Plants that fill cement, feed and fertiliser into sacks still stack many of them by hand. The work is heavy and dusty, and it sets the pace of the whole line. They need a bag palletizing robot arm, complete with its gripper, that takes full bags from a roller conveyor and stacks them on pallets around it, two shifts a day.

The bag must stay level, and turn about the vertical to suit the stacking pattern. If air or current fails, it must not fall. If control is lost, mechanical stops must catch the loaded arm at full speed; parts that are renewed afterwards are acceptable.

The arm stands indoors on a concrete floor, in abrasive dust. Its controller is a separate cabinet on three-phase 400 V. The plant supplies air at 6 bar.

It is a middle-priced machine: cost matters, but so does a stopped line. The maker is a heavy-machinery works with its own foundry. It cannot case-harden and grind gear teeth, and 400 machines a year will not pay for mass-production tooling.

| Need | Target or limit |
|---|---|
| Load, gripper included | 180 kg |
| Reach, turning axis to bag centre | 3,255 mm |
| Swing about the base | ±160°, 140°/s |
| Turning of the bag | ±360°, 400°/s |
| Bags | to 50 kg, 800 × 500 mm, 90 to 250 mm thick |
| Pallet zone, bag centres | 1,600 to 2,600 mm from the axis |
| Pallet deck / finished stack | 150 / 2,100 mm above the floor |
| Rate | 900 bags an hour |
| Conveyor | rollers at 100 mm pitch, 40 mm gaps |
| Tool face | ISO 9409-1-125-6-M10 |
| Floor area under its feet | 1,200 × 950 mm at most |
| Mass, unloaded | 2,300 kg at most |
| Volume | 400 a year |

The designer's answer:

## What the pallets ask

A level bag needs three movements and one turn, so four driven axes are enough. The links add up to 300 + 1,250 + 1,450 + 255 = 3,255 mm.

Stack height decides the stand. At 2,600 mm out, with the forearm raised 15°, an arm on the floor carries the tines' underside only 1,633 mm high. A 750 mm riser lifts that to 2,383 mm, clear of a 2,100 mm stack.

Load cases: 180 kg held at full reach; a 50 kg bag swung at 2 g; a full-speed overrun. Overturning at the base is about 14 kN m at rest (estimate), taken as 25 in motion.

## Choosing the arm

| Question | Chosen | Rejected, and why |
|---|---|---|
| Keeping the bag level | Parallelogram and one rod | A powered tilt axis: it must hold 180 × 9.81 × 0.255 = 450 N m, more than the flange drive's 311, so it needs a fifth and larger drive at the wrist |
| Elbow drive | At the elbow | At the shoulder: takes 90 kg off the elbow, but needs a crank, a push link and more pivots |
| Arm's weight | Gas spring | Motor alone: about 7,600 N m against 4,370 rated |
| Waist motor | Beside the axis, geared | On the axis: it blocks the cables' way |
| Waist stop | Folding steel cup | Spring: 12.4 kJ in 46 mm peaks at 2 × 12.4 / 0.046 = 539 kN, against about 330 |

The lower arm and rear link keep the elbow housing level. A rod from that housing, its pins 310 mm ahead of and 215 mm above the elbow and wrist axes, keeps the wrist level.

## Torque at each axis

The three large servos are alike: 38.2 N m rated, 107 peak, 3,000 rpm at most. Gearing is taken as 80% efficient.

| Axis | Ratio | Motor at full speed | Needed | Rated / peak |
|---|---|---|---|---|
| Waist | 37.3 × 136/40 = 126.8 | 2,959 rpm | acceleration only | 3,875 / 10,860 N m |
| Shoulder | 143 | 2,979 rpm | 3,400 N m (estimate) | 4,370 / 12,240 N m |
| Elbow | 138 | 2,990 rpm | 3,900 N m | 4,217 / 11,810 N m |
| Flange | 41 | 2,733 rpm | acceleration only | 311 / 938 N m |

Elbow: 9.81 × (235 kg × 1.45 m + 85 kg × 0.65 m) = 3,900 N m, with estimated link masses. With the lower arm level, the spring gives about 28 kN × 0.176 m = 4.9 kN m of the 7.6. Its lever shrinks as the arm rises, so the drive's worst load, 3,400 N m, comes at about 60° of lean. Peak torques exceed the reducers' rated 4,900 to 7,000 N m, so their acceleration ratings must be confirmed.

## Pivots that suffer when the arm leans back

The rear link's pivots lie 400 mm behind and 250 mm above the lower arm's. At 46° back, the distance between the two links' lines shrinks to 98 mm. A level, loaded forearm brings about 4.4 kN m there, so the rear link carries 4.4 / 0.098 = 45 kN. Peak elbow torque makes it 120 kN. Each of the four plain pivots therefore has two 55 × 90 × 27 taper roller bearings, clamped solid over a ground spacer.

## Stopping a runaway swing

The payload alone brings ½ × 180 × 3.255² × 2.44² = 5.7 kJ. With arm, rotor and gear, the estimate is 12.4 kJ. Each waist cup folds by 46 mm at 270 kN on average: 12.4 kJ. Smaller cups guard shoulder and elbow. A drive still pushing at its peak adds up to 10.86 / 0.336 × 0.046 = 1.5 kJ at the waist, so every cup's spare crush has to be worked out, and the cup lengthened if it falls short. All are single-use, and castings and reducers are inspected after an overrun.

## Gripping a soft bag

Sixteen 16 mm tines at 100 mm pitch enter between the rollers with 12 mm each side. Two forks swing 35°, which takes the tips about 290 mm from the centre, beyond a 500 mm bag's edge. A top pad closes from 259 to 84 mm above the tines.

A bag at 2 g pushes with 981 N, at most 0.31 m below the fork's shaft: 304 N m. With its weight on the tines, that is taken as 400. The cylinder holds 4,710 N × 0.125 m = 589 N m at 6 bar. Check valves shut the air in, and a lock catches the closed fork.

## Cables across four joints

The harness rises through a 100 mm tube in the waist into the hollow post, leaves it near the foot, climbs along the outside of post and rear link, arches over the elbow and runs through the forearm. A separate tool lead rolls between a spool on the wrist and a tray on the gripper, and unplugs at both ends.

## Pieces at 400 a year

| Pieces | Material | Process and what it asks |
|---|---|---|
| Base, waist housing, turret, lower arm, rear link, elbow housing, levers, spring eyes | Ductile iron | Sand cast; 1.5° draft, core windows |
| Forearm, wrist | A356-T6 | Sand cast; light, because shoulder and elbow carry them |
| Motor cups | A356-T6 | Gravity die; three alike make 1,200 a year |
| Pins, pivot caps | 42CrMo4 | Turned |
| Spacers on the pins, cable tube, tool flange | C45 | Turned |
| Waist gears | 42CrMo4, tempered | Hobbed last, then nitrided, as teeth can't be ground |
| Stop cups; levelling rod | S355 | Turned; sawn tube |
| Riser | S235 | Cut and welded; top machined afterwards |
| Tray, spool | PETG | Vacuum-formed; 3° draft |
| Gripper plates, arms and bars | 6061-T6 | Laser-cut or sawn, then drilled |
| Fork shafts; tines and side pads | 42CrMo4; 304 | Sawn and keyseated; bent rod and laser-cut sheet, countersunk |
| Covers, brackets | S235 | Laser-cut |

Motors, reducers, bearings, seals, gas spring, cylinders, valves and connectors are bought.

## Assembly and service

Build upward: riser, base, waist reducer, housing, centre gear, turret. Then come lower arm, elbow housing, rear link and forearm. The wrist is built on a bench and pinned on; rod and uncharged gas spring follow, then harness and gripper. The wrist lever is bolted on, because a solid one would keep the cutter from the motor's seat. Encoder cells sit behind a small cover at the base.

## Check against the brief

The model that follows still lacks the stops asked for below under overrun; they must be in it before it is released.

| Target | Verdict |
|---|---|
| 180 kg at 3,255 mm | The shoulder's drive meets it on estimated masses; the elbow's stands at 92% of its rating, with the 0.3 kg of the cable outlet's rim, so forearm and wrist have to be weighed; the reducers' tilting and acceleration ratings are to be confirmed |
| Swing ±160°, 140°/s | Met: 2,959 of 3,000 rpm, with stops just past ±160° |
| Bag turn ±360°, 400°/s | Drive meets it; the lead's lay is to be tested |
| Bags | Weight met: 110 + 50 = 160 kg. Thickness met: 84 to 259 mm. Length met: the forks' ends are open. Width met: 502 mm between pads. Button heads would leave 495 mm, so countersunk M5 screws hold the pads, and their 2.7 mm heads lie flush in the 3 mm sheet |
| Pallet zone | Met; at 1,600 mm and deck level the arm leans 57° and the forearm hangs at 90° |
| 900 bags an hour | Not shown: the drives' mean torque over a 4 s cycle has to be worked out, then the rate tested; the 8 mm air hose limits it to about 1,000 |
| Conveyor, tool face | Met: 16 mm tines in 40 mm gaps; six M10 on a 125 mm circle |
| Floor area | Met: 1,060 × 820 mm |
| Mass | Met by estimate: 2,030 kg |
| Bag held without air or current | To be tested |
| Overrun at full load | To be tested at the ends of waist, shoulder and elbow travel; missed at the flange, which still needs a stop that allows its 720°, and where the forearm folds onto the lower arm, as only the controller keeps 25° between them. The elbow turns 270 mm above the lower arm's pivot, so from 46° back to 45° forward their gap at that angle changes by 270 × (sin 46° + sin 45°) = 385 mm, too much for one fixed cup. A stop on the elbow housing, moved by the lower arm as it leans, must hold a folding cup against the forearm; its room and size have to be worked out for both axes closing at full speed |
| Abrasive dust, two shifts | Open: bearings, reducers and gas spring are sealed, but the levelling rod's ends and the gripper's rods and clevis bushes need seals or scrapers specified; bearing, reducer and cable lives have to be worked out |
| 400 V, 6 bar | Met: 400 V servos; a fork holds 589 N m at 6 bar and needs 400 |
| Middle price at 400 a year | Not costed; castings and bought units have to be priced |

Known weak spots:
- The forearm's cable outlet: a plain 14 mm wall would see an estimated ±42 MPa there, where the cast alloy bears about 55. The whole load hangs on it, so no more than about 55 / 2 = 28 MPa is allowed. A rim 26 mm thick brings it to about 42 × 14 / 26 = 23 MPa. A stiff rim also draws load to itself, so strain gauges on the first forearm must prove it.
- The tool lead's loop is sensitive to length. It may twist over, so the first machine must prove it, and a lid may be needed.

design.py (build123d, millimetres) builds the pieces and their assembly, and ends with product, the parts list, where each made piece names the folder of its shop programs. Part 1 of 5:

FILE: design.py
"""Four-axis bag palletizing robot, 180 kg at 3,255 mm, on its riser and with a fork gripper.

The lower arm and the bowed rear link are a parallelogram that keeps the elbow housing level. The elbow housing carries
the forearm's drive, and one rod from it keeps the wrist level. A gas spring on the rear link bears the arm's weight.
Links are drawn with X along them and Z along their pivots, toward the robot's right.
"""
from collections import namedtuple
from math import acos, asin, atan2, cos, degrees, hypot, pi, radians, sin, tan

from build123d import *


# Axes
RISER_HEIGHT = 750
SHOULDER_AHEAD, SHOULDER_HEIGHT = 300, 720
LOWER_ARM, FOREARM = 1250, 1450
LINK_BEHIND, LINK_ABOVE = 400, 250  # the rear link's pivots, from those of the lower arm
LINK_PLANE = 115  # lower arm, rear link and elbow housing run this far to the right of the waist axis
ELBOW_RISE = 270
WRIST_AHEAD, FLANGE_DROP = 255, 240
ROD_AHEAD, ROD_ABOVE, ROD_PLANE = 310, 215, 142
LEAN_RANGE, RISE_RANGE, WAIST_RANGE, FLANGE_RANGE = (-46, 95), (-110, 15), 160, 360
ZERO_D, ZERO_DEPTH = 10, 14  # at each axis's zero a gauge pin enters two reamed holes

WAIST_TURN, LEAN, RISE = 8, 37, -64

# Castings
DRAFT = 1.5
LEAD_IN, PRESS = 1, 0.05  # a seat's chamfer, and its interference with a bearing ring
RIM_EDGE = 1  # the chamfer round the milled face of an ear or a boss
RING_LEAD, RING_LEAD_ANGLE = 2, 30  # the chamfer of a seat that an O-ring slides into
CLEARANCE = {3: 3.4, 4: 4.5, 5: 5.5, 6: 6.6, 8: 9, 10: 11, 12: 13.5, 14: 15.5, 16: 17.5, 20: 23}
COUNTERBORE, SPOT_FACE = {8: 14.5, 12: 20, 16: 26}, 26

# Dowels go in pairs, one round and one with a diamond head, which allow 0.13 or more of error either way in the distance of their holes
Dowel = namedtuple("Dowel", "d length pressed land")
TURRET_DOWEL, HORN_DOWEL, TOOL_DOWEL = Dowel(12, 40, 18, 1.8), Dowel(16, 40, 22, 3), Dowel(10, 28, 14, 1.8)
DOWEL_SLIP, DIAMOND_PLAY = 0.02, 0.03  # the piece that comes off is reamed this much over, and a diamond head is this much under
DIAMOND_PRESS = 0.03  # a diamond pin's shank, s6 in an H7 hole

# Base: heights from its underside
BASE_HALF, BASE_CORNER, BASE_TOP, BASE_WALL = 304, 185, 178, 28
FOOT_HALF, FOOT_TOP = 345, 30
ANCHOR_FAR, ANCHOR_NEAR = 306, 229
BASE_DOWEL_R, DRAIN_HEIGHT, WEEP_HEIGHT = 375, 161, 7
BASE_DOWEL_D, DOWEL_PLAY, DIAMOND_LAND = 16, 0.08, 3  # a round and a diamond pin, which allow 0.3 of error in their distance
DOWEL_SHANK_D, DOWEL_SHANK = 20, 18  # pressed into a blind hole, where the base shuts it in
DECK_UNDER, DECK_SEAT, DECK_TOP = 140, 180, 186
BOX_BACK, BOX_HALF, BOX_TOP = 392, 178, 208
OPENING_HALF, OPENING_LOW, OPENING_HIGH = 152, 26, 160

# Waist housing and turret: heights from the base's underside
SKIRT_LOW, SKIRT_R, RIM_R, RIM_LOW, SKIRT_HOLE_HEIGHT = 186, 296, 312, 392, 312
PLATE_LOW, PLATE_TOP = 425, 460
GEAR_FLOOR, GEAR_ROOM_R, PINION_ROOM_R = 320, 266, 84
TURRET_BOLT_R = 289
TURRET_BOLT_ANGLES = (-146, *range(-52, 33, 14), *range(66, 147, 16))
TURRET_DOWEL_ANGLES = (-45, 106)
# The waist's gears dip in oil. No quench follows their teeth: they are cut last, in tempered steel, and nitrided in place of being ground
MODULE, PINION_TEETH, GEAR_TEETH, BACKLASH = 3, 40, 136, 0.08  # 560 MPa on the flanks at peak torque and full speed
GEAR_LOW, GEAR_WIDTH, PINION_WIDTH = 382, 30, 36
GEAR_WEB, GEAR_DISH_D = 8, 380  # the centre gear runs fast, so it is dished to a rim and a web
GEAR_DRAIN_D, GEAR_DRAIN_CIRCLE = 25, 350  # holes let the oil out of the dish
WAIST_MOTOR_R, LOBE_R, CUP_PAD_R = MODULE * (PINION_TEETH + GEAR_TEETH) / 2, 146, 124
WAIST_MOTOR_ANGLE = -49.5 * 360 / (PINION_TEETH + GEAR_TEETH)
CHEEK_R, CHEEK_NEAR, CHEEK_FAR = 178, -115, 15
WEB, PILOT_DEPTH = 42, 5  # between a motor cup and its reducer
POST_WALL = 18
CHEEK_POCKET, CHEEK_FLOOR = [(-168, -60, 8), (-190, -246, 16), (-58, -246, 16), (16, -166, 8), (-92, -166, 120)], 36  # walled all round
CHEEK_TIE, CHEEK_TIE_THICK = [(-150, -274), (-310, -274), (-310, -110), (-150, -60)], 44  # a web from the cheek to the post
POST_ROWS = [(450, -85, 232, -85, 212, 110), (520, -75, 208, -75, 198, 95), (600, -55, 196, -45, 190, 75), (690, -15, 190, 22, 185, 50),
             (790, 0, 186, 45, 178, 35), (850, 10, 182, 63, 167, 22), (970, 29, 171, 65, 165, 16)]

# Links: rows of (place along it, front edge, rear edge, left face, right face, corner radius)
ARM_ROWS = [(0, -214, 214, -84, 122, 22), (100, -218, 180, -84, 120, 24), (200, -214, 104, -85, 110, 26), (300, -206, 48, -86, 100, 26),
            (420, -186, 9, -86, 90, 26), (560, -156, -4, -86, 86, 26), (740, -128, -4, -86, 86, 26), (925, -108, 18, -86, 86, 26),
            (1060, -92, 48, -88, 88, 24), (1150, -82, 66, -92, 92, 20), (1250, -72, 72, -93, 93, 16)]
ARM_WALL, ARM_HUB_R, ARM_HUB_NEAR, ARM_HUB_FAR = 15, 222, -90, 135
ARM_PANEL = [(300, -172, 30), (560, -124, 900), (830, -84, 1500), (1085, -58, 25), (1085, 16, 25), (800, -34, 900), (520, -36, 900), (300, -6, 45)]
ARM_PANEL_FLOOR = -81
ARM_BOSSES = [(425, -86, -92, 96), (803, -62, -92, 96)]
ARM_WINDOWS = [(600, -77, 5), (940, -44, 10)]
ARM_REAR_PAD, ARM_REAR_PAD_AT, ARM_HUB_HOLE = (48, 60, 6), (1052, 46, 13), (213, -5)
LINK_ROWS = [(0, -75, 77, -93, 93, 16), (55, -66, 165, -93, 93, 18), (125, -40, 220, -92, 92, 20), (230, 4, 218, -84, 84, 24),
             (380, 35, 216, -76, 74, 26), (530, 38, 212, -74, 72, 26), (700, 26, 204, -74, 72, 26), (850, 14, 194, -74, 72, 26),
             (1000, -6, 176, -80, 80, 25), (1130, -36, 144, -91, 91, 20), (1250, -70, 74, -93, 93, 16)]
LINK_WALL, LINK_FOOT_R = 13, 81
LINK_BOSSES = [(215, 120, -88, 88), (930, 70, -88, 88)]
LINK_SIDE_HOLES = [(220, 170, -85.5), (280, 170, -81.5)]
LINK_WINDOWS = [(350, 94, 0), (790, 92, -5)]
LINK_CLAMPS = [(350, 170, 4), (660, 162, -3), (960, 136, -8)]
LINK_CLAMP_SEAT = 100
GUARD_PADS, GUARD_SEAT, GUARD_ROW = (250, 490, 600), 230, 30
GUARD_OUTLINE = [(135, -135, 20), (540, -135, 40), (630, -10, 20), (630, 16, 8), (135, 16, 8)]
# The forearm's right face is set in behind its hub, so that it passes beside the lower arm's fork
FOREARM_ROWS = [(-10, -130, 168, -138, 2, 30), (40, -160, 246, -152, 2, 34), (110, -138, 272, -160, 2, 38), (190, -62, 264, -160, 2, 38),
                (280, -10, 246, -154, 2, 38), (450, 4, 214, -136, 3, 32), (680, 2, 176, -116, 15, 30), (900, -8, 146, -104, 29, 28),
                (1140, -30, 112, -88, 40, 26), (1330, -48, 84, -54, 48, 22), (1450, -60, 62, -49, 49, 18)]
FOREARM_WALL, FOREARM_HUB_R, FOREARM_HUB_NEAR, FOREARM_HUB_FAR, FOREARM_PARTING = 14, 181, -150, 45, -20
FOREARM_BOSSES = [(700, 100, -120, 20), (1200, 32, -86, 48)]
FOREARM_INLET, FOREARM_OUTLET = (310, 150), 900
OUTLET_SLOT = (130, 52)  # short and round-ended, because every swing twists the forearm
OUTLET_RIM_AT, OUTLET_RIM = (FOREARM_OUTLET, 146, -8), (180, -18, 10, -70, 16)  # its length, how far it lies under and over the wall's outer face, and its left and right end
STRAP_AT, STRAP, STRAP_PITCH = (305, FOREARM_INLET[1], -158), (106, 18), 88
FOREARM_CLAMP, FOREARM_TOP_CLAMP = (60, 100, -166, 12), (1090, 123, -8)
PAD, BOSS_DEPTH = 3, 36  # pads stand this far out of a link, and bosses reach this far in
WINDOW_LENGTH, WINDOW_WIDTH, COVER_LENGTH, COVER_WIDTH, COVER_PITCH = 96, 40, 146, 62, 122

# Elbow housing: X ahead, Y up
ELBOW_R, ELBOW_NEAR, ELBOW_FAR, ELBOW_HALF, ELBOW_PARTING = 183, -65, 70, 49, -25
ELBOW_POCKETS = [[(-338, 52, 14), (-322, -20, 40), (-332, -66, 12), (-250, -68, 160), (-128, -144, 160), (-72, -248, 10), (-20, -210, 10),
                  (-20, -166, 10), (-112, -132, 130), (-176, -20, 130), (-140, 118, 12)], [(20, -168, 10), (20, -210, 10), (62, -240, 10), (100, -140, 10)]]
ELBOW_POCKET_FLOOR = -21
ELBOW_CLAMP_AT = (-222, 72, 100, 50)
ROD_LUG_R, ROD_LUG_NEAR, ROD_LUG_FAR = 46, 68, 118  # across the robot, from the waist axis

# Wrist: X ahead, Y up
WRIST_DECK, WRIST_UNDER, WRIST_FRONT, WRIST_HALF = -35, -145, 412, 94
WRIST_DRUM_R, WRIST_DRUM_LOW, WRIST_WEB = 112, -200, 27
HORN_SEAT, HORN_THICK = 97, 19  # the lever is bolted on, so that a cutter reaches the motor's seat
HORN_PAD_AT, HORN_PAD, HORN_SCREW_PITCH = (247, -90), (226, 76), (180, 38)
FLANGE_D, FLANGE_THICK = 216, 35
TOOL_CIRCLE, TOOL_PILOT, TOOL_PILOT_DEPTH, TOOL_SPIGOT_D, TOOL_SPIGOT = 125, 80, 10, 160, 8  # ISO 9409-1-125-6-M10
TOOL_BORE, FLANGE_PORT_HEIGHT = 50, 22

# The four plain pivots
EAR_R, FORK_HALF, FORK_GAP, FORK_THROAT = 78, 100, 58, 140
FORK_WEB = 46  # the wall across a link's throat, through which a riser feeds the lower ear
LUG_R, LUG_HALF = 74, 55
PIN_HEAD_D, PIN_HEAD, PIN_SEAT_D = 80, 8, 65
PIVOT_SHIM = 1  # peeled until the two heads nip the fork by 0.1
TAPER_BORE, TAPER_D, TAPER_WIDTH, TAPER_CUP, TAPER_SEAT = 55, 90, 27, 21, 16  # taper roller bearing 33011
TAPER_ABUTMENT, TAPER_SHOULDER, CAGE_OUT, CAGE_ROOM = 63, 82, 2, 8  # what may bear on its cone and its cup, and the room for its cage

# Gas spring
SPRING_FOOT_AT, SPRING_HEAD_AT, SPRING_PLANE = (56, 786), (502, 140), -55
SPRING_BOSS_R, SPRING_BOSS_NEAR, SPRING_BOSS_FAR = 46, -100, 80  # from the links' plane
SPRING_PIN_D, SPRING_PIN_DEPTH, SPRING_RING_BORE, SPRING_RING_D = 50, 80, 60, 80
EYE_THICK, EYE_REACH, EYE_BOSS_R = 58, 102, 51
EYE_BEARING_D, EYE_BEARING = 90, 23  # spherical roller bearing 22210, which aligns itself; it lies between a shoulder and a circlip
CIRCLIP, CIRCLIP_GROOVE_D, CIRCLIP_GROOVE = 3, 93.5, 3.15  # DIN 472, 90 x 3
SPRING_BARREL_D, SPRING_BARREL, SPRING_ROD_D = 86, 300, 50
BELLOWS_D, BELLOWS_FOLDS, BELLOWS_PITCH, BELLOWS_WALL, BELLOWS_CUFF = 116, 5, 43, 2, 10

# Cycloidal reducers: Z from the carrier's face into the case
Reducer = namedtuple("Reducer", "carrier body flange pilot flange_from flange_to length case_circle case_count case_screw out_circle out_angles out_screw bore ratio seal port")
CUP_SCREW_ANGLES = tuple(range(68, 360, 90))  # clear of the motor's terminal box
TWELVE, BETWEEN = tuple(range(15, 360, 30)), tuple(range(23, 360, 30))
# seal: the output's lip seal; port: radius and angle of the lubricant's way in the carrier's face
WAIST_REDUCER = Reducer(390, 450, 520, 450, 74, 110, 150, 486, 20, 12, 310, TWELVE, 16, 150, 37.3, (370, 410, 15), (172, 90))
SHOULDER_REDUCER = Reducer(315, 353, 395, 340, 45, 81, 170, 374, 16, 12, 240, BETWEEN, 16, 36, 143, (280, 310, 15), (50, 38))
ELBOW_REDUCER = Reducer(255, 282, 325, 270, 36, 72, 137, 303, 16, 12, 185, BETWEEN, 16, 36, 138, (220, 250, 15), (50, 38))
WRIST_REDUCER = Reducer(130, 152, 189, 146, 22, 44, 85, 172, 12, 8, 108, (21, 39, 141, 159, 201, 219, 321, 339), 8, 24, 41, (125, 140, 8), (45, 75))
PORT_D, PORT_RING_D, PORT_LEVEL = 8, 17, 28  # lubricant ways, their O-rings, and their depth under a motor cup
SLEEVE_BORE, SLEEVE_D, SLEEVE_SEAT, SLEEVE_FLANGE, SLEEVE_CIRCLE = 116, 130, 138, 190, 168
SLEEVE_BEARING_D, SLEEVE_BEARING, SLEEVE_SHOULDER_D = 165, 18, 156  # ball bearing 61826
SLEEVE_PRESS = 0.02  # k5 under the ring that turns; the ring that stands slides into H7
TUBE_BORE, TUBE_D, TUBE_COLLAR_D, TUBE_COLLAR = 100, 110, 165, 6
DUST_PLUG_D, DUST_PLUG = 102, 20

# Servo motors: Z from the flange face toward the encoder
Motor = namedtuple("Motor", "square corner flange stator brake cap cap_d pilot circle screw shaft shaft_length key key_height key_depth end_screw rotor rated peak")
LARGE_MOTOR = Motor(180, 230, 18, 180, 50, 44, 84, 114.3, 200, 12, 35, 79, 10, 8, 5, 10, 96, 38.2, 107)
SMALL_MOTOR = Motor(130, 165, 12, 100, 36, 20, 70, 110, 145, 8, 22, 55, 6, 6, 3.5, 6, 68, 9.5, 28.6)
GEAR_EFFICIENCY = 0.8
CORD, GLAND_DEPTH, GLAND_WIDTH = 3, 2.4, 4.15  # every O-ring is squeezed by a fifth
RING_STRETCH = 0.02  # keeps an O-ring in an outside groove
CASE_RING_AT, CARRIER_RING_D = 10, 157  # behind a reducer's flange, and in its carrier's face
# The waist's screws stand in its oil. Face rings shut in the carrier's on both sides, and those of the case, whose threads are blind, from outside
INNER_RING_D, OUTER_RING_D, FLANGE_RING_D, CASE_THREAD = 273, 373, 510, 27
BREATHER_AT, FINE_PITCH = (-10, 246), 1.5  # over the gear room, M16x1.5
CUP_D, CUP_BORE, CUP_FLOOR, CUP_HEIGHT, CUP_SPIGOT_D, CUP_SPIGOT, CUP_CIRCLE = 288, 244, 23, 80, 140, 14, 214
HUB_D, HUB_SEAL_D, SMALL_HUB_D, SMALL_SEAL_D = 55, 72, 40, 55  # input hubs and their lip seals

HUB_GAP, KEY_FROM = 6, 18  # below a motor's flange
DRAW_WEB, CASE_COVER = 15, 16  # under an input gear's screw, and behind a reducer
PINION_RECESS_D, PINION_WASHER = 48, 6

# Levelling rod, on rod ends of ISO 12240-4, size 25
ROD_D, ROD_WALL, ROD_THREAD, ROD_PITCH, ROD_THREAD_DEPTH, ROD_END_REACH = 38, 8, 24, 2, 45, 44
ROD_PIN_D, ROD_PIN_DEPTH, ROD_BALL, ROD_COLLAR_D = 25, 36, 20, 36

# Stops: within half a degree past each end of a range, a cast lug meets the soft cap of a steel cup. The cup bears the drive's peak torque;
# in an overrun it folds, and is then renewed. Energies are those of full load and speed, with the rotor's and the centre gear's
Crush = namedtuple("Crush", "d wall length floor cap")
# Waist, 12.4 kJ: the cup makes a fold on each side of its groove, and gives way by 46 at 270 kN on average and 330 at most
CRUSH_CUP, CRUSH_GROOVE = Crush(50, 4, 71, 3, 2), (48, 35, 4.15)  # the groove's root, start and width
STOP_R, STOP_FOOT, STOP_HEIGHT, STOP_TOP, STOP_TILT, STOP_BACK = 336, 168, 243, 271, 16, 74
STOP_RIB, STOP_RIB_HALF = 15, 120  # it braces the base's block
STOP_LUG, STOP_LUG_HALF, STOP_LUG_ROOT = [(290, 214), (372, 214, 5), (372, 274, 12), (290, 356)], 24, 12
# Shoulder, 2.6 kJ, and elbow, 1.9 kJ: one fold, by 13 and by 9, at 205 kN on average and 225 at most
STOP_CUP = Crush(36, 3.5, 24, 2, 2)
STOP_STAND = STOP_CUP.length + STOP_CUP.cap
FRONT_STOP_R, FRONT_STOP_ANGLE, FRONT_STOP_HALF, OVERRUN = 246, 257, 28, 0.3
ARM_LUG = [(210, 0), (266, 0, 2), (262, 36, 20), (194, 98)]
BACK_STOP_R, BACK_STOP_ANGLE = 67, 41  # a flat on the post's lug
ARM_RIB = [(444, 30), (454, -64, 10), (484, -64, 10), (494, 30)]  # inside the arm, where it meets that cup
ELBOW_STOP_R, ELBOW_STOP_ANGLE, ELBOW_STOP_HALF, ELBOW_STOP_LEVEL = 212, 170, 48, 24
ELBOW_STOP_REACH, ELBOW_STOP_NEAR, ELBOW_STOP_ROOT = 234, -34, 22
ELBOW_BOSS, ELBOW_BOSS_NEAR = [(150, 0), (238, 0, 4), (232, 36, 20), (130, 84, 10), (108, 56)], -110  # from the face that is struck

# Connector panel, board and harness fittings
SHEET, COVER_SHEET, GUARD_SHEET, BRACKET_SHEET, MAST_THICK = 6.35, 1.9, 3.04, 6.35, 12.7
PLATE_EDGE = 0.5  # the chamfer on plates that a hand meets, where they are too long to tumble
GASKET, GASKET_FITTED = 3, 2  # closed-cell foam
PANEL_SIZE, PANEL_HEIGHT = (356, 196), 102
PANEL_SCREWS = [(x, y) for x in (-166, 0, 166) for y in (-88, 86)]
SOCKETS, SOCKET_CUTOUT, SOCKET_SCREWS = [(-105, -10), (-45, -10)], (35, 108), (32, 130)  # bulkhead housing, size 24B
SOCKET_FLANGE, HOOD, HOOD_HEIGHT = (44, 140), (43, 120), 72
AIR_INLET, EARTH_POINT, EARTH_WASHER = (2, -45), (2, 25), 0.7
BOND_AT, BOND_X, BOND_HEIGHT, BOND_OUT, BOND_WASHER = (205, -70, 118), -70, 90, 365, 0.8  # earth screws of base and riser, on faces that stay bare
HATCH_AT, HATCH, HATCH_COVER, HATCH_SCREWS = (88, -10), (104, 104), (132, 132), (118, 118)
BOARD, BOARD_THICK, BOARD_CORNER, BOARD_SCREWS, BOARD_SPACER = (96, 96), 1.6, 2, (86, 86), 12
CELLS, CELL_PEGS, CELL_PEG_D = [(-41, -13), (-41, 13)], [(2.75, 6), (49.23, -6)], 2.64  # AA holders, Keystone 2460
ENCODER_PINS = ["+5VE", "GND", "VBAT", "GND", "SD{}+", "SD{}-", "SCREEN"]
INLET_PINS = ["+5V", "GND", *(f"SD{axis}{line}" for axis in range(1, 5) for line in "+-"), "SCREEN"]
CLAMP_HEIGHT, CLAMP_WIDTH, CLAMP_STUD, CLAMP_NECK = 45, 22, 12, 6
TRUNK_BORE, ARM_BORE, BRANCH_BORE, HAND_BORE, CHEEK_BORE, LEAD_BORE = 26, 28, 24, 15, 18, 6
# The arm's harness ends at a socket and an air union, in a plate that stands out over the wrist's nose
TOOL_PLATE_AT, TOOL_PLATE, TOOL_PLATE_REACH, TOOL_PLATE_PITCH = (380, -52), (92, 72), 60, 36
TOOL_SOCKET = (24, 14)  # from its seat to its two mouths
DRUM_CLAMP_AT, CLIP_HOOP_AT = (WRIST_AHEAD + WRIST_DRUM_R - 3, -156, 13), (0, 18, 10.6)  # a P-clip lays the tool lead onto the drum
ELBOW_BRACKET = dict(x=-90, width=70, knee=235, tab=90, bend=45, radius=8, circle=322, angles=(108, 138))
WRIST_BRACKET = dict(x=378, width=28, low=-128, top=232, screws=(-110, -70), clamp=212)

# Riser
RISER_TOP, RISER_TOP_THICK = (1000, 760), 30  # faced flat within 0.2, tapped and reamed, all after welding
RISER_EDGE = 1.5  # the chamfer on both its edges
LEG, LEG_WALL, LEG_PITCH = 120, 6, (820, 580)
RAIL, RAIL_WALL, RAIL_LOW = (60, 100), 5, 160
RISER_FOOT, RISER_FOOT_THICK, RISER_ANCHORS = 240, 19.05, 184

# Gripper, for bags to 50 kg and 800 x 500, 90 to 250 thick: heights from the tool flange's face
PLATE, DECK_THICK, SWING_THICK = 15.88, 15.88, 19.05
NECK, SPACER = 300, (25, 110)
DECK, DECK_EAR = (700, 520), (160, 45)
# A bag pries a fork with up to 400 N m, which with the cylinder's bending is 95 MPa in the shaft. Every hub on it is keyed, slit and clamped
FORK_Y, FORK_SHAFT_D, FORK_SHAFT, BLOCK_X = 190, 35, 696, 320
FORK_STEP = 25  # spare holes set each fork this far in, for narrower bags
BLOCK_HEIGHT, BLOCK_BOLTS, BLOCK_FOOT, BLOCK_THREAD = 47.6, 80, (110, 48), 20  # pillow block UCPA207, tapped M14
FORK_KEY, FORK_KEY_HEIGHT, FORK_KEY_DEPTH, FORK_KEYWAY = 10, 8, 5, 3.3  # DIN 6885
ARM_KEY, LEVER_KEY, LEVER_KEY_AT = 32, 100, 235  # the long key lies under the lever and the arm beside it
FORK_HUB_R, HUB_EAR, HUB_SLIT, HUB_SCREW_AT = 32, 38, 2, 27
SWING_ARMS, SWING_IN, SWING_OUT, SWING_KNEE, SWING_DROP = (-200, 0, 200), 64, 96, 64, 246
LEVER, LEVER_X, LEVER_ANGLE, LEVER_HUB, LEVER_WEB = 133, 250, 70, 60, 16
CLEVIS_PIN_D, CLEVIS_EYE_R, BUSH_D, BUSH_LENGTH = 20, 20, 23, 20  # wrapped bushes ISO 3547, lined with PTFE: 8 MPa in a swing
CLIP_GROOVE_D, CLIP_GROOVE, CLIP_D, CLIP = 15, 1.55, 29, 1.5  # DIN 6799
CLIP_ROOM = 0.4  # between a clevis and its clip: more than pin and clevis scatter
ROD_CLEVIS, REAR_CLEVIS, LUG_THICK = (20.3, 40), (60, 110), 59.7  # gap and width: ISO 8140 for M20x1.5, and ISO 15552 MP2 for bore 100
TINE_BAR, TINE_COUNT, TINE_PITCH = (25, 45), 8, 100
TINE_D, TINE_DROP, TINE_REACH, TINE_BEND = 16, 165, 235, 35
SIDE_PAD, SIDE_PAD_DROP, SIDE_PAD_SCREW_DROPS = (590, 220), 196, (106, 196)
SINK_D, SUNK_HEAD_D, SUNK_HEAD = 10.4, 9.3, 2.7  # countersunk M5: its seat, its head and the head's height; it lies flush, to leave the bag its width
TOP_PAD, TOP_PAD_THICK, PAD_FACING = (520, 260), 7.94, 4
CYLINDER_LENGTH, CYLINDER_STROKE, CYLINDER_PORTS = 480, 80, (60, 240)  # ISO 15552
CYLINDER_BORE, CYLINDER_ROD_D, CYLINDER_SQUARE, CYLINDER_TIES = 100, 25, 110, 89
PAD_BODY, PAD_BORE, PAD_STROKE, PAD_SCREWS, PAD_DROP = (148, 64, 219), 50, 175, (130, 40), 119
PAD_MOUNT, PAD_MOUNT_PITCH, PAD_SIDE_SCREWS, PAD_VALVE = (25, 80), 58, (70, 44), 18
VALVE_AT, VALVE, VALVE_SCREWS = (-20, 208), (110, 84, 56), 70
NECK_PORTS, NECK_PORT_HEIGHT = {"receiver": 22, "pad 1": 0, "pad 2": -22}, 46  # their hoses pass through the spacer
RECEIVER_Y, RECEIVER_D, RECEIVER_LENGTH, RECEIVER_HEIGHT, RECEIVER_FEET = -79, 86, 290, 50, 180  # between the spacers
# The tool lead rolls between a spool on the wrist and a tray on the gripper, both clear, above all that moves
TRAY_R, TRAY_HEIGHT, TRAY_THICK, TRAY_CORNER, TRAY_DRAFT = 280, 50, 3, 9, 3
TRAY_SCREW_CIRCLE, TRAY_CLIP_AT, TRAY_OUTLET_AT, TRAY_OUTLET_D = 192, (240, 33), (150, 187), 56
SPOOL_R, SPOOL_LOW, SPOOL_TOP, SPOOL_THICK, SPOOL_CORNER, SPOOL_PLAY = 140, 6, 54, 2, 4, 0.8
LIMITER_D = 8  # steel sleeves take the screws' load off the tray

DOWN = (Align.CENTER, Align.CENTER, Align.MAX)
UP = (Align.CENTER, Align.CENTER, Align.MIN)
FLIP = Rot(180, 0, 0)
SLOPE = tan(radians(DRAFT))


def facing(at, out, x=None):
    """A place whose Z points out of a face."""
    return Plane(origin=at, z_dir=out, x_dir=x).location


def polar(radius, angle):
    return radius * cos(radians(angle)), radius * sin(radians(angle))


def ring(at, circle, angles):
    """Places on a bolt circle: at the given angles, or so many evenly spaced."""
    angles = [(k + 0.5) * 360 / angles for k in range(angles)] if isinstance(angles, int) else angles
    return [at * Pos(*polar(circle / 2, a)) for a in angles]


def grid(size, at=Pos()):
    return [at * Pos(x * size[0] / 2, y * size[1] / 2) for x in (-1, 1) for y in (-1, 1)]


def joined(runs):
    """A face from corners in turn, each one point or the three points of an arc."""
    edges = []
    for run, following in zip(runs, runs[1:] + runs[:1]):
        if len(run) == 3:
            edges.append(Edge.make_three_point_arc(*run))
        if (following[0] - run[-1]).length > 1e-6:
            edges.append(Edge.make_line(run[-1], following[0]))
    face = Face(Wire(edges))
    return face if face.normal_at().Z > 0 else -face


def outline(corners):
    """A face from corners (x, y) or (x, y, radius)."""
    points, runs = [Vector(*c[:2]) for c in corners], []
    for k, (corner, point) in enumerate(zip(corners, points)):
        if not any(corner[2:]):
            runs.append([point])
            continue
        back, on = (points[k - 1] - point).normalized(), (points[(k + 1) % len(points)] - point).normalized()
        half, radius = acos(back.dot(on)) / 2, corner[2]
        runs.append([point + back * radius / tan(half), point + (back + on).normalized() * radius * (1 / sin(half) - 1), point + on * radius / tan(half)])
    return joined(runs)


def belt(circles):
    """The face inside a belt laid anticlockwise round circles (x, y, radius); one with a negative radius presses it in."""
    ways = [atan2(b[1] - a[1], b[0] - a[0]) - asin((b[2] - a[2]) / hypot(b[0] - a[0], b[1] - a[1])) for a, b in zip(circles, circles[1:] + circles[:1])]
    runs = []
    for k, (x, y, radius) in enumerate(circles):
        wrap = (ways[k] - ways[k - 1]) % (2 * pi if radius > 0 else -2 * pi)
        runs.append([Vector(x + radius * sin(ways[k - 1] + wrap * t), y - radius * cos(ways[k - 1] + wrap * t)) for t in (0, 0.5, 1)])
    return joined(runs)


def oblong(x0, x1, y0, y1, radius):
    return outline([(x0, y0, radius), (x1, y0, radius), (x1, y1, radius), (x0, y1, radius)])


def centred(size, radius, at=(0, 0)):
    return oblong(at[0] - size[0] / 2, at[0] + size[0] / 2, at[1] - size[1] / 2, at[1] + size[1] / 2, radius)


def obround(length, width):
    return belt([((width - length) / 2, 0, width / 2), ((length - width) / 2, 0, width / 2)])


def turned(profile):
    """A solid of revolution about Z, from corners (radius, z) or (radius, z, rounding)."""
    with BuildPart() as part:
        revolve(Plane.XZ * outline(profile), Axis.Z)
    return part.part


def bush(bore, outside, low, high):
    return turned([(bore / 2, low), (outside / 2, low), (outside / 2, high), (bore / 2, high)])


def drum(radius, near, far, edge=0, parting=0):
    """A cast boss along Z, drafted both ways from the parting."""
    return turned([(0, near), (radius - (parting - near) * SLOPE, near, edge), (radius, parting), (radius - (far - parting) * SLOPE, far, edge), (0, far)])


def slab(face, near, far, edge=0, parting=0):
    """A cast plate along Z, drafted both ways from the parting, with rounded edges."""
    ends = [end for end in (near, far) if end != parting]
    with BuildPart() as part:
        for end in ends:
            extrude(Pos(0, 0, parting) * (face if end > parting else -face), abs(end - parting), taper=DRAFT)
        if edge:
            fillet([e for end in ends for e in part.edges().filter_by_position(Axis.Z, end - 0.01, end + 0.01)], edge)
    return part.part


def even(rows, step=40):
    """Rows at even steps, on curves that pass through the given ones and never overshoot them."""
    rates = [[(v - u) / (b[0] - a[0]) for u, v in zip(a, b)] for a, b in zip(rows, rows[1:])]
    slopes = [rates[0], *([2 * p * q / (p + q) if p * q > 0 else 0 for p, q in zip(a, b)] for a, b in zip(rates, rates[1:])), rates[-1]]
    count = round((rows[-1][0] - rows[0][0]) / step)
    for i in range(count + 1):
        x = rows[0][0] + (rows[-1][0] - rows[0][0]) * i / count
        k = max(k for k in range(len(rates)) if rows[k][0] <= x)
        h = rows[k + 1][0] - rows[k][0]
        t = (x - rows[k][0]) / h
        yield [(1 + 2 * t) * (1 - t) ** 2 * a + t * (1 - t) ** 2 * h * p + t * t * (3 - 2 * t) * b + t * t * (t - 1) * h * q
               for a, b, p, q in zip(rows[k], rows[k + 1], slopes[k], slopes[k + 1])]


def beam(rows, wall=0, between=None, drafted=True, parting=0):
    """A smooth box beam along X through rows, drafted from the parting. With a wall: the room inside it, between two places."""
    sections = []
    for x, y0, y1, z0, z1, radius in even(rows):
        if between and not between[0] <= x <= between[1]:
            continue
        y0, y1, z0, z1, radius = y0 + wall, y1 - wall, z0 + wall, z1 - wall, max(radius - wall, 8)
        below, above = parting - z0, z1 - parting
        low, high, left, right = below * SLOPE, above * SLOPE, min(radius, 0.7 * below), min(radius, 0.7 * above)
        corners = [(y0 + low, z0, left), (y1 - low, z0, left), (y1, parting), (y1 - high, z1, right), (y0 + high, z1, right), (y0, parting)]
        sections.append(Plane.YZ.offset(x) * (outline(corners) if drafted else oblong(y0, y1, z0, z1, radius)))
    with BuildPart() as part:
        loft(sections)
    return part.part


# A set of like holes. kind: "tap" (d is the thread), "drill", "point" (it ends in the drill's cone), "flat" (a counterbore or spot face) or "ream"
Holes = namedtuple("Holes", "places d depth kind")
# A machined round seat that opens at a place, with its lead-in's width and angle
Seat = namedtuple("Seat", "at d depth lead angle", defaults=(LEAD_IN, 45))


def drill(*sets):
    """Cuts sets of holes in the part being built."""
    for holes in sets:
        with Locations(*holes.places):
            Cylinder(holes.d / 2, holes.depth, align=DOWN, mode=Mode.SUBTRACT)
            if holes.kind == "point":
                add(turned([(0, -holes.depth), (0, -holes.depth - 0.3 * holes.d), (holes.d / 2, -holes.depth)]), mode=Mode.SUBTRACT)


def bore(*seats):
    """Cuts round seats, each with its lead-in, in the part being built."""
    for at, d, depth, lead, angle in seats:
        add(at * turned([(0, 0), (0, -depth), (d / 2, -depth), (d / 2, -lead / tan(radians(angle))), (d / 2 + lead, 0)]), mode=Mode.SUBTRACT)


def sealed_seat(at, d, depth):
    return Seat(at, d, depth, RING_LEAD, RING_LEAD_ANGLE)


def radial(radius, angle, height):
    """A place on a drum about Z, looking outward."""
    return Rot(0, 0, angle) * facing((radius, 0, height), (1, 0, 0))


def stop_lug(hub_r, reach, half, root):
    """The plan of a lug that stands out along X, with its root rounded into a hub."""
    foot = half + root + 2
    level = hub_r * cos(asin(foot / hub_r)) - 0.5
    side = [(level - 15, foot), (level, foot), (level, half, root), (reach, half, 5)]
    return outline([*((x, -y, *radius) for x, y, *radius in side), *side[::-1]])


def zero_hole(place, depth=ZERO_DEPTH):
    return Holes([place], ZERO_D, depth, "ream")


def lifted(places, height):
    return [place * Pos(0, 0, height) for place in places]


# Places on the turret, the elbow housing and the wrist
SHOULDER = facing((-SHOULDER_AHEAD, LINK_PLANE, SHOULDER_HEIGHT), (0, 1, 0), (-1, 0, 0))
POST_PIVOT = SHOULDER * Pos(-LINK_BEHIND, LINK_ABOVE)
SPRING_FOOT = facing((SPRING_FOOT_AT[0], LINK_PLANE, SPRING_FOOT_AT[1]), (0, 1, 0), (-1, 0, 0))
WAIST_MOTOR = polar(WAIST_MOTOR_R, WAIST_MOTOR_ANGLE)
WAIST_CUP = Pos(*WAIST_MOTOR, PLATE_TOP)
SHOULDER_CARRIER = CHEEK_FAR - PILOT_DEPTH - LINK_PLANE
SHOULDER_CUP = SHOULDER * Pos(0, 0, SHOULDER_CARRIER - WEB) * FLIP
ELBOW_FOOT, ELBOW_TAIL, ROD_LUG = Pos(0, -ELBOW_RISE), Pos(-LINK_BEHIND, LINK_ABOVE - ELBOW_RISE), Pos(ROD_AHEAD, ROD_ABOVE)
ELBOW_CARRIER = ELBOW_NEAR + PILOT_DEPTH
ELBOW_CUP = Pos(0, 0, ELBOW_CARRIER + WEB)
WRIST_AXIS = Pos(WRIST_AHEAD, 0) * Rot(-90, 0, 0)
WRIST_CARRIER = FLANGE_THICK - FLANGE_DROP


def both_sides(at, half):
    return [at * Pos(0, 0, half), at * FLIP * Pos(0, 0, half)]


def lug_seats(at):
    """The seats of a pivot's two taper bearings and seals, and the bore between them."""
    return [*(Seat(side, TAPER_D - PRESS, LUG_HALF - TAPER_SEAT) for side in both_sides(at, LUG_HALF)), Seat(at * Pos(0, 0, TAPER_SEAT), TAPER_SHOULDER, 2 * TAPER_SEAT)]


def fork_seats(at):
    return [Seat(side, PIN_SEAT_D, FORK_HALF - FORK_GAP) for side in both_sides(at, FORK_HALF)]


def rims(at, radius=EAR_R, near=-FORK_HALF, far=FORK_HALF):
    """The two milled faces of a fork's ears or of a boss: each one's place, and the radius that the draft leaves there."""
    return [(at * Pos(0, 0, far), radius - far * SLOPE), (at * FLIP * Pos(0, 0, -near), radius + near * SLOPE)]


def chamfer_rims(*faces):
    """Breaks the rims of milled faces in the part being built."""
    for place, rim in faces:
        add(place * turned([(rim - 2 * RIM_EDGE, RIM_EDGE), (rim + RIM_EDGE, -2 * RIM_EDGE), (rim + RIM_EDGE, RIM_EDGE)]), mode=Mode.SUBTRACT)


def fork_gap(at, beyond=160, across=280):
    """The room between the ears of a fork that opens toward +X."""
    with BuildPart() as part:
        extrude(at * (Plane.XZ * oblong(-FORK_THROAT, beyond, -FORK_GAP, FORK_GAP, 20)), across, both=True)
    return part.part


def fork_web(at):
    """The metal that closes a hollow link behind its fork."""
    with BuildPart() as part:
        extrude(at * oblong(-FORK_THROAT - FORK_WEB, 0, -280, 280, 5), FORK_HALF, both=True)
    return part.part


def spring_seat(at):
    return Seat(at * Pos(0, 0, SPRING_BOSS_NEAR) * FLIP, SPRING_PIN_D, SPRING_PIN_DEPTH)


def spring_stem(at):
    """The metal round a spring pin and its screw, across a hollow casting."""
    step = SPRING_BOSS_NEAR + SPRING_PIN_DEPTH + 12
    return at * turned([(0, SPRING_BOSS_NEAR), (SPRING_BOSS_R - 4, SPRING_BOSS_NEAR), (SPRING_BOSS_R - 4, step, 10), (20, step, 6), (20, SPRING_BOSS_FAR), (0, SPRING_BOSS_FAR)])


def spring_screw_hole(at):
    return Holes([at * Pos(0, 0, SPRING_BOSS_FAR)], CLEARANCE[16], SPRING_BOSS_FAR - SPRING_BOSS_NEAR - SPRING_PIN_DEPTH, "drill")


def rod_screw_hole(at):
    return Holes([at * Pos(0, 0, ROD_LUG_NEAR) * FLIP], CLEARANCE[12], ROD_LUG_FAR - ROD_LUG_NEAR - ROD_PIN_DEPTH, "drill")


def case_holes(at, reducer):
    """Threads for a reducer's case screws, in the face that its flange lies on."""
    return Holes(ring(at, reducer.case_circle, reducer.case_count), reducer.case_screw, 2.5 * reducer.case_screw + 2, "tap")


def carrier_holes(cup, reducer):
    """From a motor cup's seat: the sunk holes of the carrier screws, and the cup's threads."""
    places = ring(cup, reducer.out_circle, reducer.out_angles)
    return [Holes(places, CLEARANCE[16], WEB, "drill"), Holes(places, COUNTERBORE[16], 17, "flat"), cup_holes(cup)]


def cup_holes(cup):
    return Holes(ring(cup, CUP_CIRCLE, CUP_SCREW_ANGLES), 10, 21, "tap")


def port_holes(place, depth):
    """A long lubricant way, and the thread of its plug."""
    return [Holes([place], 14, depth, "point"), Holes([place], 16, 20, "tap")]


def windows(rows, places):
    """The faces of the pads round a link's core windows, on its right side."""
    return [Pos(x, y, round(max(row[4] for row in even(rows) if abs(row[0] - x) < COVER_LENGTH * 0.7)) + PAD) * Rot(0, 0, turn) for x, y, turn in places]


def cover_holes(pads):
    return Holes([pad * Pos(side * COVER_PITCH / 2, 0) for pad in pads for side in (-1, 1)], 6, 12, "tap")


def window_pad():
    return slab(obround(COVER_LENGTH + 4, COVER_WIDTH + 4), -14, 0, parting=-14)


def window_way():
    return slab(obround(WINDOW_LENGTH, WINDOW_WIDTH), -45, 45, parting=-45)


def clamp_holes(*places):
    return Holes(list(places), 8, 16, "tap")


def boss_holes(bosses):
    """Accessory bosses (x, y, left face, right face) are drilled through both walls, and tapped M8 from the left."""
    left, right = [Pos(x, y, near) * FLIP for x, y, near, _ in bosses], [Pos(x, y, far) for x, y, _, far in bosses]
    return [Holes(left + right, 6.8, BOSS_DEPTH, "drill"), Holes(left, 8, 16, "tap")]


def boss_backs(bosses):
    """The metal behind the threads of accessory bosses, inside a link."""
    return [Pos(x, y, near) * FLIP * drum(13, 2 - BOSS_DEPTH, 0, 3, -1) for x, y, near, _ in bosses]


# Base
ANCHORS = [Rot(0, 0, turn) * Pos(*spot, FOOT_TOP) for turn in range(0, 360, 90) for spot in ((ANCHOR_FAR, ANCHOR_NEAR), (ANCHOR_NEAR, ANCHOR_FAR))]
BASE_SEATS = [Seat(Pos(0, 0, DECK_TOP), WAIST_REDUCER.carrier, DECK_TOP - DECK_SEAT), Seat(Pos(0, 0, DECK_SEAT), TUBE_COLLAR_D, TUBE_COLLAR)]
# The earth screws: on a boss behind the panel's opening, and at the two ends of the strap from base to riser
BONDS = [facing(BOND_AT, (1, 0, 0)), facing((BOND_X, BASE_HALF - BOND_HEIGHT * SLOPE, BOND_HEIGHT), (0, 1, SLOPE)), Pos(BOND_X, BOND_OUT)]
DRAIN = radial(BASE_HALF - (DRAIN_HEIGHT - 8) * SLOPE, WAIST_REDUCER.port[1], DRAIN_HEIGHT)
# The stop block's two faces, at the foot of their draft
STOP_FACES = [Rot(0, 0, side * STOP_TILT) * facing((STOP_R, -side * STOP_BACK, STOP_FOOT), (0, side, 0), (1, 0, 0)) for side in (-1, 1)]
CRUSH_SEATS = [Rot(0, 0, side * STOP_TILT) * facing((STOP_R, -side * (STOP_BACK + (STOP_HEIGHT - STOP_FOOT) * SLOPE), STOP_HEIGHT), (0, side, SLOPE)) for side in (-1, 1)]


def octagon(inset):
    half, corner = BASE_HALF - inset, BASE_CORNER - inset / 2
    return outline([(*tuple(Vector(half, side * corner).rotate(Axis.Z, turn))[:2], 50 - inset) for turn in range(0, 360, 90) for side in (-1, 1)])


def stop_rib():
    with BuildPart() as part:
        add(slab(oblong(BOX_BACK - STOP_RIB, BOX_BACK + 20, -STOP_RIB_HALF, STOP_RIB_HALF, 4), STOP_FOOT, STOP_TOP, parting=STOP_FOOT))
        extrude(Plane.YZ * outline([(-STOP_RIB_HALF, BOX_TOP - 5), (STOP_RIB_HALF, BOX_TOP - 5), (0, STOP_TOP + 30)]), BOX_BACK + 30, mode=Mode.INTERSECT)
    return part.part


def base_skin(stock=0):
    foot = outline([(FOOT_HALF, 174, 16), (FOOT_HALF, 290, 40), (290, FOOT_HALF, 40), (174, FOOT_HALF, 16), (120, 270, 20), (270, 120, 20)])
    block = outline([(*tuple((STOP_FACES[k] * Pos(along, 0)).position)[:2], 4) for k, along in ((0, -44), (0, 60), (1, 60), (1, -44))])
    with BuildPart() as part:
        add(slab(octagon(0), -stock, BASE_TOP, 8, -stock))
        with PolarLocations(0, 4):
            add(slab(foot, -stock, FOOT_TOP + 2, 5, -stock))
        add(slab(oblong(200, BOX_BACK + 30, -BOX_HALF + 4, BOX_HALF - 4, 16), -stock, BASE_TOP - 2, 8, -stock))
        add(slab(oblong(SKIRT_R + 10, BOX_BACK + 40, -BOX_HALF - 6, BOX_HALF + 6, 16), -stock, BOX_TOP, 8, -stock))
        add(slab(block, STOP_FOOT, STOP_TOP, parting=STOP_FOOT))
        add(stop_rib())
        split(bisect_by=Plane.YZ.offset(BOX_BACK), keep=Keep.BOTTOM)
        add(turned([(0, DECK_UNDER), (220, DECK_UNDER), (216, DECK_TOP + stock), (0, DECK_TOP + stock)]))
    return part.part


def base_room():
    with BuildPart() as part:
        add(slab(octagon(BASE_WALL), -50, BASE_TOP - BASE_WALL, 12, -4))
        add(turned([(0, DECK_UNDER), (215, DECK_UNDER, 20), (260, BASE_TOP), (0, BASE_TOP)]), mode=Mode.SUBTRACT)
        for turn in range(45, 360, 90):  # ribs from the deck to the feet
            rib = outline([(120, DECK_UNDER + 10), (300, 20, 20), (360, 20), (360, BASE_TOP), (120, BASE_TOP)])
            extrude(Rot(0, 0, turn) * (Plane.XZ * rib), 8, both=True, mode=Mode.SUBTRACT)
        add(DRAIN * bush(0, 40, -120, 0), mode=Mode.SUBTRACT)
        extrude(Plane.YZ.offset(BOND_AT[0]) * oblong(BOND_AT[1] - 14, BOND_AT[1] + 14, BOND_AT[2] - 14, DECK_UNDER + 20, 10), -26, mode=Mode.SUBTRACT)
        extrude(Plane.YZ.offset(262) * oblong(-OPENING_HALF, OPENING_HALF, OPENING_LOW, OPENING_HIGH - 1, 14), BOX_BACK - 250)
        add(turned([(0, DECK_UNDER - 20), (TUBE_BORE / 2 + 30, DECK_UNDER - 20), (TUBE_BORE / 2 + 3, DECK_UNDER + 8, 12), (TUBE_BORE / 2, 250), (0, 250)]))
    return part.part


PANEL_FACE = facing((BOX_BACK, 0, PANEL_HEIGHT), (1, 0, 0), (0, 1, 0))
BASE_DOWELS = ring(Pos(), 2 * BASE_DOWEL_R, (45, 225))
BASE_CLAMP = Pos(150, 0, DECK_UNDER) * FLIP
BASE_ZERO = radial(BOX_BACK, 0, STOP_TOP - 13)
JACK_HOLES = Holes(ring(Pos(0, 0, FOOT_TOP + 2), 820, 4), 10, FOOT_TOP + 2, "tap")  # they hold it on the mill, and take jacking screws later
BASE_HOLES = [JACK_HOLES, Holes(lifted(ANCHORS, 2), CLEARANCE[20], FOOT_TOP + 2, "drill"), Holes(lifted(ANCHORS, 2), 40, 2, "flat"),
              Holes(ring(Pos(0, 0, DECK_SEAT), WAIST_REDUCER.out_circle, TWELVE), 16, DECK_SEAT - DECK_UNDER, "tap"),
              Holes([PANEL_FACE * Pos(*spot) for spot in PANEL_SCREWS], 6, 14, "tap"), Holes(CRUSH_SEATS, 8, 15, "tap"), clamp_holes(BASE_CLAMP, *BONDS[:2]),
              Holes(lifted(BASE_DOWELS, FOOT_TOP + 2), BASE_DOWEL_D + 0.03, FOOT_TOP + 2, "ream"),
              Holes([BASE_ZERO], ZERO_D + 1, 30, "point"), zero_hole(BASE_ZERO * Pos(0, 0, -30), BOX_BACK - SKIRT_R - 35),
              *port_holes(DRAIN, BASE_HALF - WAIST_REDUCER.port[0]), Holes([Pos(*polar(*WAIST_REDUCER.port), DECK_SEAT)], PORT_D, DECK_SEAT - DRAIN_HEIGHT, "point"),
              Holes([radial(BASE_HALF, 90, WEEP_HEIGHT)], PORT_D, BASE_WALL + 2, "drill")]


def make_base():
    with BuildPart() as part:
        add(base_skin())
        add(base_room(), mode=Mode.SUBTRACT)
        bore(*BASE_SEATS)
        drill(*BASE_HOLES)
    return part.part


# Waist housing
WAIST_FLANGE = Pos(0, 0, DECK_SEAT + WAIST_REDUCER.flange_to) * FLIP
WAIST_SEATS = [sealed_seat(WAIST_FLANGE, WAIST_REDUCER.pilot, GEAR_FLOOR + 2 - WAIST_FLANGE.position.Z)]
WAIST_TAB = Rot(0, 0, 196) * Pos(RIM_R + 56, 0, RIM_LOW + 8)
WAIST_SCREWS = ring(Pos(0, 0, GEAR_FLOOR), WAIST_REDUCER.case_circle, WAIST_REDUCER.case_count)
TURRET_BOLTS = ring(Pos(0, 0, PLATE_LOW), 2 * TURRET_BOLT_R, TURRET_BOLT_ANGLES)
TURRET_DOWELS = ring(Pos(0, 0, PLATE_LOW), 2 * TURRET_BOLT_R, TURRET_DOWEL_ANGLES)

WAIST_PLUGS = [radial(SKIRT_R + 5, 50, GEAR_LOW - 2), radial(RIM_R, 122, GEAR_LOW + 22)]  # the oil is filled to the upper one, and leaves by the base's drain
WAIST_FIXING = Holes(ring(WAIST_FLANGE, WAIST_REDUCER.case_circle, WAIST_REDUCER.case_count), COUNTERBORE[8], 11, "point")  # for the milling fixture
WAIST_HOLES = [Holes(lifted(WAIST_SCREWS, 2), CLEARANCE[12], 32, "drill"), Holes(lifted(WAIST_SCREWS, 2), SPOT_FACE, 2, "flat"), Holes(TURRET_BOLTS, 16, 30, "tap"),
               Holes(TURRET_DOWELS, TURRET_DOWEL.d, TURRET_DOWEL.pressed + 2, "ream"), zero_hole(radial(SKIRT_R + 2, 0, STOP_TOP - 13), 16),
               Holes(WAIST_PLUGS, 8.5, RIM_R - GEAR_ROOM_R + 1, "drill"), Holes(WAIST_PLUGS, 10, 16, "tap"), Holes([WAIST_TAB], 22, 22, "drill"), WAIST_FIXING,
               clamp_holes(radial(SKIRT_R + 3.5, 0, SKIRT_HOLE_HEIGHT))]


def waist_lug():
    with BuildPart() as part:
        extrude(Plane.XZ * outline(STOP_LUG), 3 * STOP_LUG_HALF, both=True)
        extrude(stop_lug(SKIRT_R, 2 * SKIRT_R, STOP_LUG_HALF, STOP_LUG_ROOT), PLATE_LOW, mode=Mode.INTERSECT)
    return part.part


def waist_housing_skin(stock=0):
    top = PLATE_LOW + stock
    with BuildPart() as part:
        add(turned([(0, SKIRT_LOW), (SKIRT_R, SKIRT_LOW, 5), (SKIRT_R + 5, RIM_LOW, 5), (RIM_R - 1, RIM_LOW, 4), (RIM_R, top), (0, top)]))
        with Locations(WAIST_MOTOR):
            add(turned([(0, 275), (LOBE_R - 34, 275, 50), (LOBE_R - 22, RIM_LOW - 16, 6), (LOBE_R - 2, RIM_LOW - 16, 5), (LOBE_R, top), (0, top)]))
        add(WAIST_TAB * slab(belt([(0, 0, 32), (-110, 0, 52)]), -22, 0))
        add(Rot(0, 0, 180) * waist_lug())
    return part.part


def waist_housing_room(stock=0):
    seat, pilot = WAIST_FLANGE.position.Z, WAIST_REDUCER.pilot / 2 - 4
    land = WAIST_REDUCER.flange / 2 + 2
    with BuildPart() as part:
        add(turned([(0, 130), (SKIRT_R - 15, 130), (SKIRT_R - 13, SKIRT_LOW + 10), (SKIRT_R - 13, seat + 4, 5), (land, seat + 4), (land, seat - stock), (pilot, seat - stock),
                    (pilot, GEAR_FLOOR + 2), (GEAR_ROOM_R, GEAR_FLOOR + 2, 6), (GEAR_ROOM_R, PLATE_LOW + 4), (GEAR_ROOM_R - 2, 490), (0, 490)]))
        with Locations(WAIST_MOTOR):
            add(turned([(0, GEAR_FLOOR + 4), (PINION_ROOM_R, GEAR_FLOOR + 4, 10), (PINION_ROOM_R, PLATE_LOW + 4), (PINION_ROOM_R - 2, 480), (0, 480)]))
        backing = oblong(land + 4, SKIRT_R, SKIRT_LOW + 14, seat + 14, 6)  # the skirt is thicker behind the stop's lug
        revolve(Rot(0, 0, 160) * (Plane.XZ * backing), Axis.Z, 40, mode=Mode.SUBTRACT)
    return part.part


def make_waist_housing():
    with BuildPart() as part:
        add(waist_housing_skin())
        add(waist_housing_room(), mode=Mode.SUBTRACT)
        bore(*WAIST_SEATS)
        drill(*WAIST_HOLES)
    return part.part


# Turret
CHEEK_FACES = CHEEK_NEAR - LINK_PLANE, CHEEK_FAR - LINK_PLANE
UPRIGHT = Plane(origin=(0, 0, 0), x_dir=(0, 0, 1), z_dir=(0, 1, 0))
POST_WINDOW = Rot(0, 0, 45)
TRUNK_CLAMP = POST_WINDOW * Pos(140, 0, 505)
POST_CLAMP = facing((135, 200, 715), (0, 1, 0), (0, 0, 1))
LEAD_CLAMP = facing((66, 12, 700), (0, -1, 0), (1, 0, 0))
FRONT_STOP = SHOULDER * Rot(0, 0, FRONT_STOP_ANGLE)
# Leaning forward, the lug on the lower arm's hub meets the first cup; leaning back, the arm's rear face meets the second
SHOULDER_STOPS = [FRONT_STOP * facing((FRONT_STOP_R, -STOP_STAND, 0), (0, 1, 0)), POST_PIVOT * radial(BACK_STOP_R, BACK_STOP_ANGLE, 0)]
BREATHER = Pos(*BREATHER_AT, PLATE_TOP - 6)
BREATHER_THREAD = Holes([BREATHER], 16, PLATE_TOP - 6 - PLATE_LOW, "tap")
ZERO_R = 60  # from the post's pivot
TURRET_SEATS = [Seat(Pos(0, 0, PLATE_LOW) * FLIP, SLEEVE_BEARING_D + 0.02, SLEEVE_BEARING), Seat(Pos(0, 0, PLATE_LOW + SLEEVE_BEARING) * FLIP, SLEEVE_SHOULDER_D, 4),
                Seat(Pos(0, 0, PLATE_LOW + SLEEVE_BEARING + 4) * FLIP, SLEEVE_D + 10, 13),
                Seat(Pos(*WAIST_MOTOR, PLATE_LOW) * FLIP, CUP_SPIGOT_D, PLATE_TOP - PLATE_LOW), sealed_seat(WAIST_CUP, CUP_SPIGOT_D, 2 * RING_LEAD),
                Seat(SHOULDER * Pos(0, 0, CHEEK_FACES[0]) * FLIP, CUP_D + 4, CHEEK_FAR - CHEEK_NEAR - PILOT_DEPTH - WEB), sealed_seat(SHOULDER_CUP, CUP_SPIGOT_D, WEB),
                Seat(SHOULDER * Pos(0, 0, CHEEK_FACES[1]), SHOULDER_REDUCER.carrier, PILOT_DEPTH), *lug_seats(POST_PIVOT), spring_seat(SPRING_FOOT)]
CHEEK_BOSSES = [SHOULDER * Pos(x, y, CHEEK_FACES[0]) * FLIP for x, y in ((-30, -195), (-155, -135))]
POST_HOLES = [facing((x, y, z), (0, way, 0)) for x, y, z, way in ((135, 24, 715, -1), (140, 60, 860, -1), (140, 170, 860, 1))]  # for the milling fixture
FOOT_CLAMPS = [Pos(*polar(252, 2), PLATE_TOP - 4) * Rot(0, 0, 90)]
CHEEK_PORT = SHOULDER_CUP * radial(CHEEK_R, 308, -PORT_LEVEL)
TURRET_HOLES = [Holes(lifted(TURRET_BOLTS, 31), CLEARANCE[16], 31, "drill"), Holes(lifted(TURRET_BOLTS, 31), 28, 2, "flat"),
                Holes([place * FLIP for place in TURRET_DOWELS], TURRET_DOWEL.d + DOWEL_SLIP, 31, "ream"), cup_holes(WAIST_CUP), *carrier_holes(SHOULDER_CUP, SHOULDER_REDUCER),
                spring_screw_hole(SPRING_FOOT), Holes([*CHEEK_BOSSES, *POST_HOLES, POST_CLAMP], 6.8, BOSS_DEPTH + 6, "drill"),
                clamp_holes(POST_CLAMP, LEAD_CLAMP, *SHOULDER_STOPS, *POST_HOLES, *FOOT_CLAMPS, *CHEEK_BOSSES), Holes([TRUNK_CLAMP * Pos(0, 0, -85) * FLIP], 14, 55, "point"),
                Holes([TRUNK_CLAMP * Pos(0, 0, -30) * FLIP], 8, 30, "tap"), *port_holes(CHEEK_PORT, CHEEK_R - CUP_SPIGOT_D / 2 + 1),
                zero_hole(POST_PIVOT * Pos(0, -ZERO_R, LUG_HALF)), Holes(lifted([BREATHER], 2), 28, 2, "flat")]


def turret_skin(stock=0):
    low, drop = PLATE_LOW - stock, PLATE_TOP - 14 - SHOULDER_HEIGHT
    cheek = belt([(0, 0, CHEEK_R), (-205, drop, 16), (-36, drop, 16)])
    block = outline([(ARM_HUB_R + 3, -STOP_STAND), (FRONT_STOP_R + 50, -STOP_STAND), (FRONT_STOP_R + 75, -160), (ARM_HUB_R + 3, -175)])  # it runs into the post
    with BuildPart() as part:
        add(turned([(0, low), (RIM_R + 2 * stock * SLOPE, low), (RIM_R - 1, PLATE_TOP - 4, 5), (98, PLATE_TOP - 4, 10), (76, PLATE_TOP + 24), (0, PLATE_TOP + 24)]))
        with Locations(WAIST_MOTOR):
            add(turned([(0, low), (LOBE_R + 2 * stock * SLOPE, low), (LOBE_R - 1, PLATE_TOP - 2), (CUP_PAD_R, PLATE_TOP - 2), (CUP_PAD_R, PLATE_TOP + stock), (0, PLATE_TOP + stock)]))
        add(SHOULDER * slab(cheek, CHEEK_FACES[0], CHEEK_FACES[1], 12, sum(CHEEK_FACES) / 2))
        extrude(SHOULDER * Pos(0, 0, CHEEK_FACES[1] - 14) * outline(CHEEK_TIE), -CHEEK_TIE_THICK)
        extrude(SHOULDER * Pos(0, 0, CHEEK_FACES[1]) * -outline(CHEEK_POCKET), CHEEK_FAR - CHEEK_NEAR - CHEEK_FLOOR, taper=2, mode=Mode.SUBTRACT)
        add(SHOULDER * bush(0, 2 * ARM_LUG[1][0] + 8, -FRONT_STOP_HALF - 5, FRONT_STOP_HALF + 5), mode=Mode.SUBTRACT)  # the way of the arm's lug
        extrude(FRONT_STOP * block, FRONT_STOP_HALF, both=True)
        add(UPRIGHT * beam(POST_ROWS, drafted=False))
        add(POST_PIVOT * drum(LUG_R, -LUG_HALF - stock, LUG_HALF + stock))
        add(SPRING_FOOT * drum(SPRING_BOSS_R, SPRING_BOSS_NEAR - stock, SPRING_BOSS_FAR + stock))
        add([place * drum(16, -40, 0, 3, -20) for place in (POST_CLAMP, LEAD_CLAMP)])
        add(SHOULDER_STOPS[1] * bush(0, 2 * LUG_R, 0, LUG_R - BACK_STOP_R + 1), mode=Mode.SUBTRACT)
    return part.part


def turret_room():
    with BuildPart() as part:
        add(UPRIGHT * beam(POST_ROWS, POST_WALL, (0, 940), drafted=False))
        split(bisect_by=Plane.XY.offset(PLATE_TOP))
        add([spring_stem(SPRING_FOOT), POST_PIVOT * bush(0, 2 * LUG_R - 20, -LUG_HALF, LUG_HALF)], mode=Mode.SUBTRACT)
        add(turned([(0, 370), (SLEEVE_D / 2 - 6, 370), (SLEEVE_D / 2 - 4, PLATE_LOW - 4), (SLEEVE_D / 2 - 10, 520), (0, 520)]))
        extrude(POST_WINDOW * (Plane.YZ.offset(175) * oblong(-62, 62, 480, 660, 30)), 150)
        add(TRUNK_CLAMP * drum(16, -55, 0, 3, -50), mode=Mode.SUBTRACT)
    return part.part


def make_turret():
    with BuildPart() as part:
        add(turret_skin())
        add(turret_room(), mode=Mode.SUBTRACT)
        bore(*TURRET_SEATS)
        drill(*TURRET_HOLES, BREATHER_THREAD)
    return part.part


# Lower arm
ARM_TOP = Pos(LOWER_ARM, 0)
ARM_FLANGE = Pos(0, 0, SHOULDER_CARRIER + SHOULDER_REDUCER.flange_to) * FLIP
ARM_PADS = windows(ARM_ROWS, ARM_WINDOWS)
ARM_SEATS = [sealed_seat(ARM_FLANGE, SHOULDER_REDUCER.pilot, 44), *fork_seats(ARM_TOP)]
ARM_RIMS = rims(ARM_TOP)
ARM_PLUGS = ring(Pos(0, 0, ARM_HUB_FAR), 260, (0, 180))
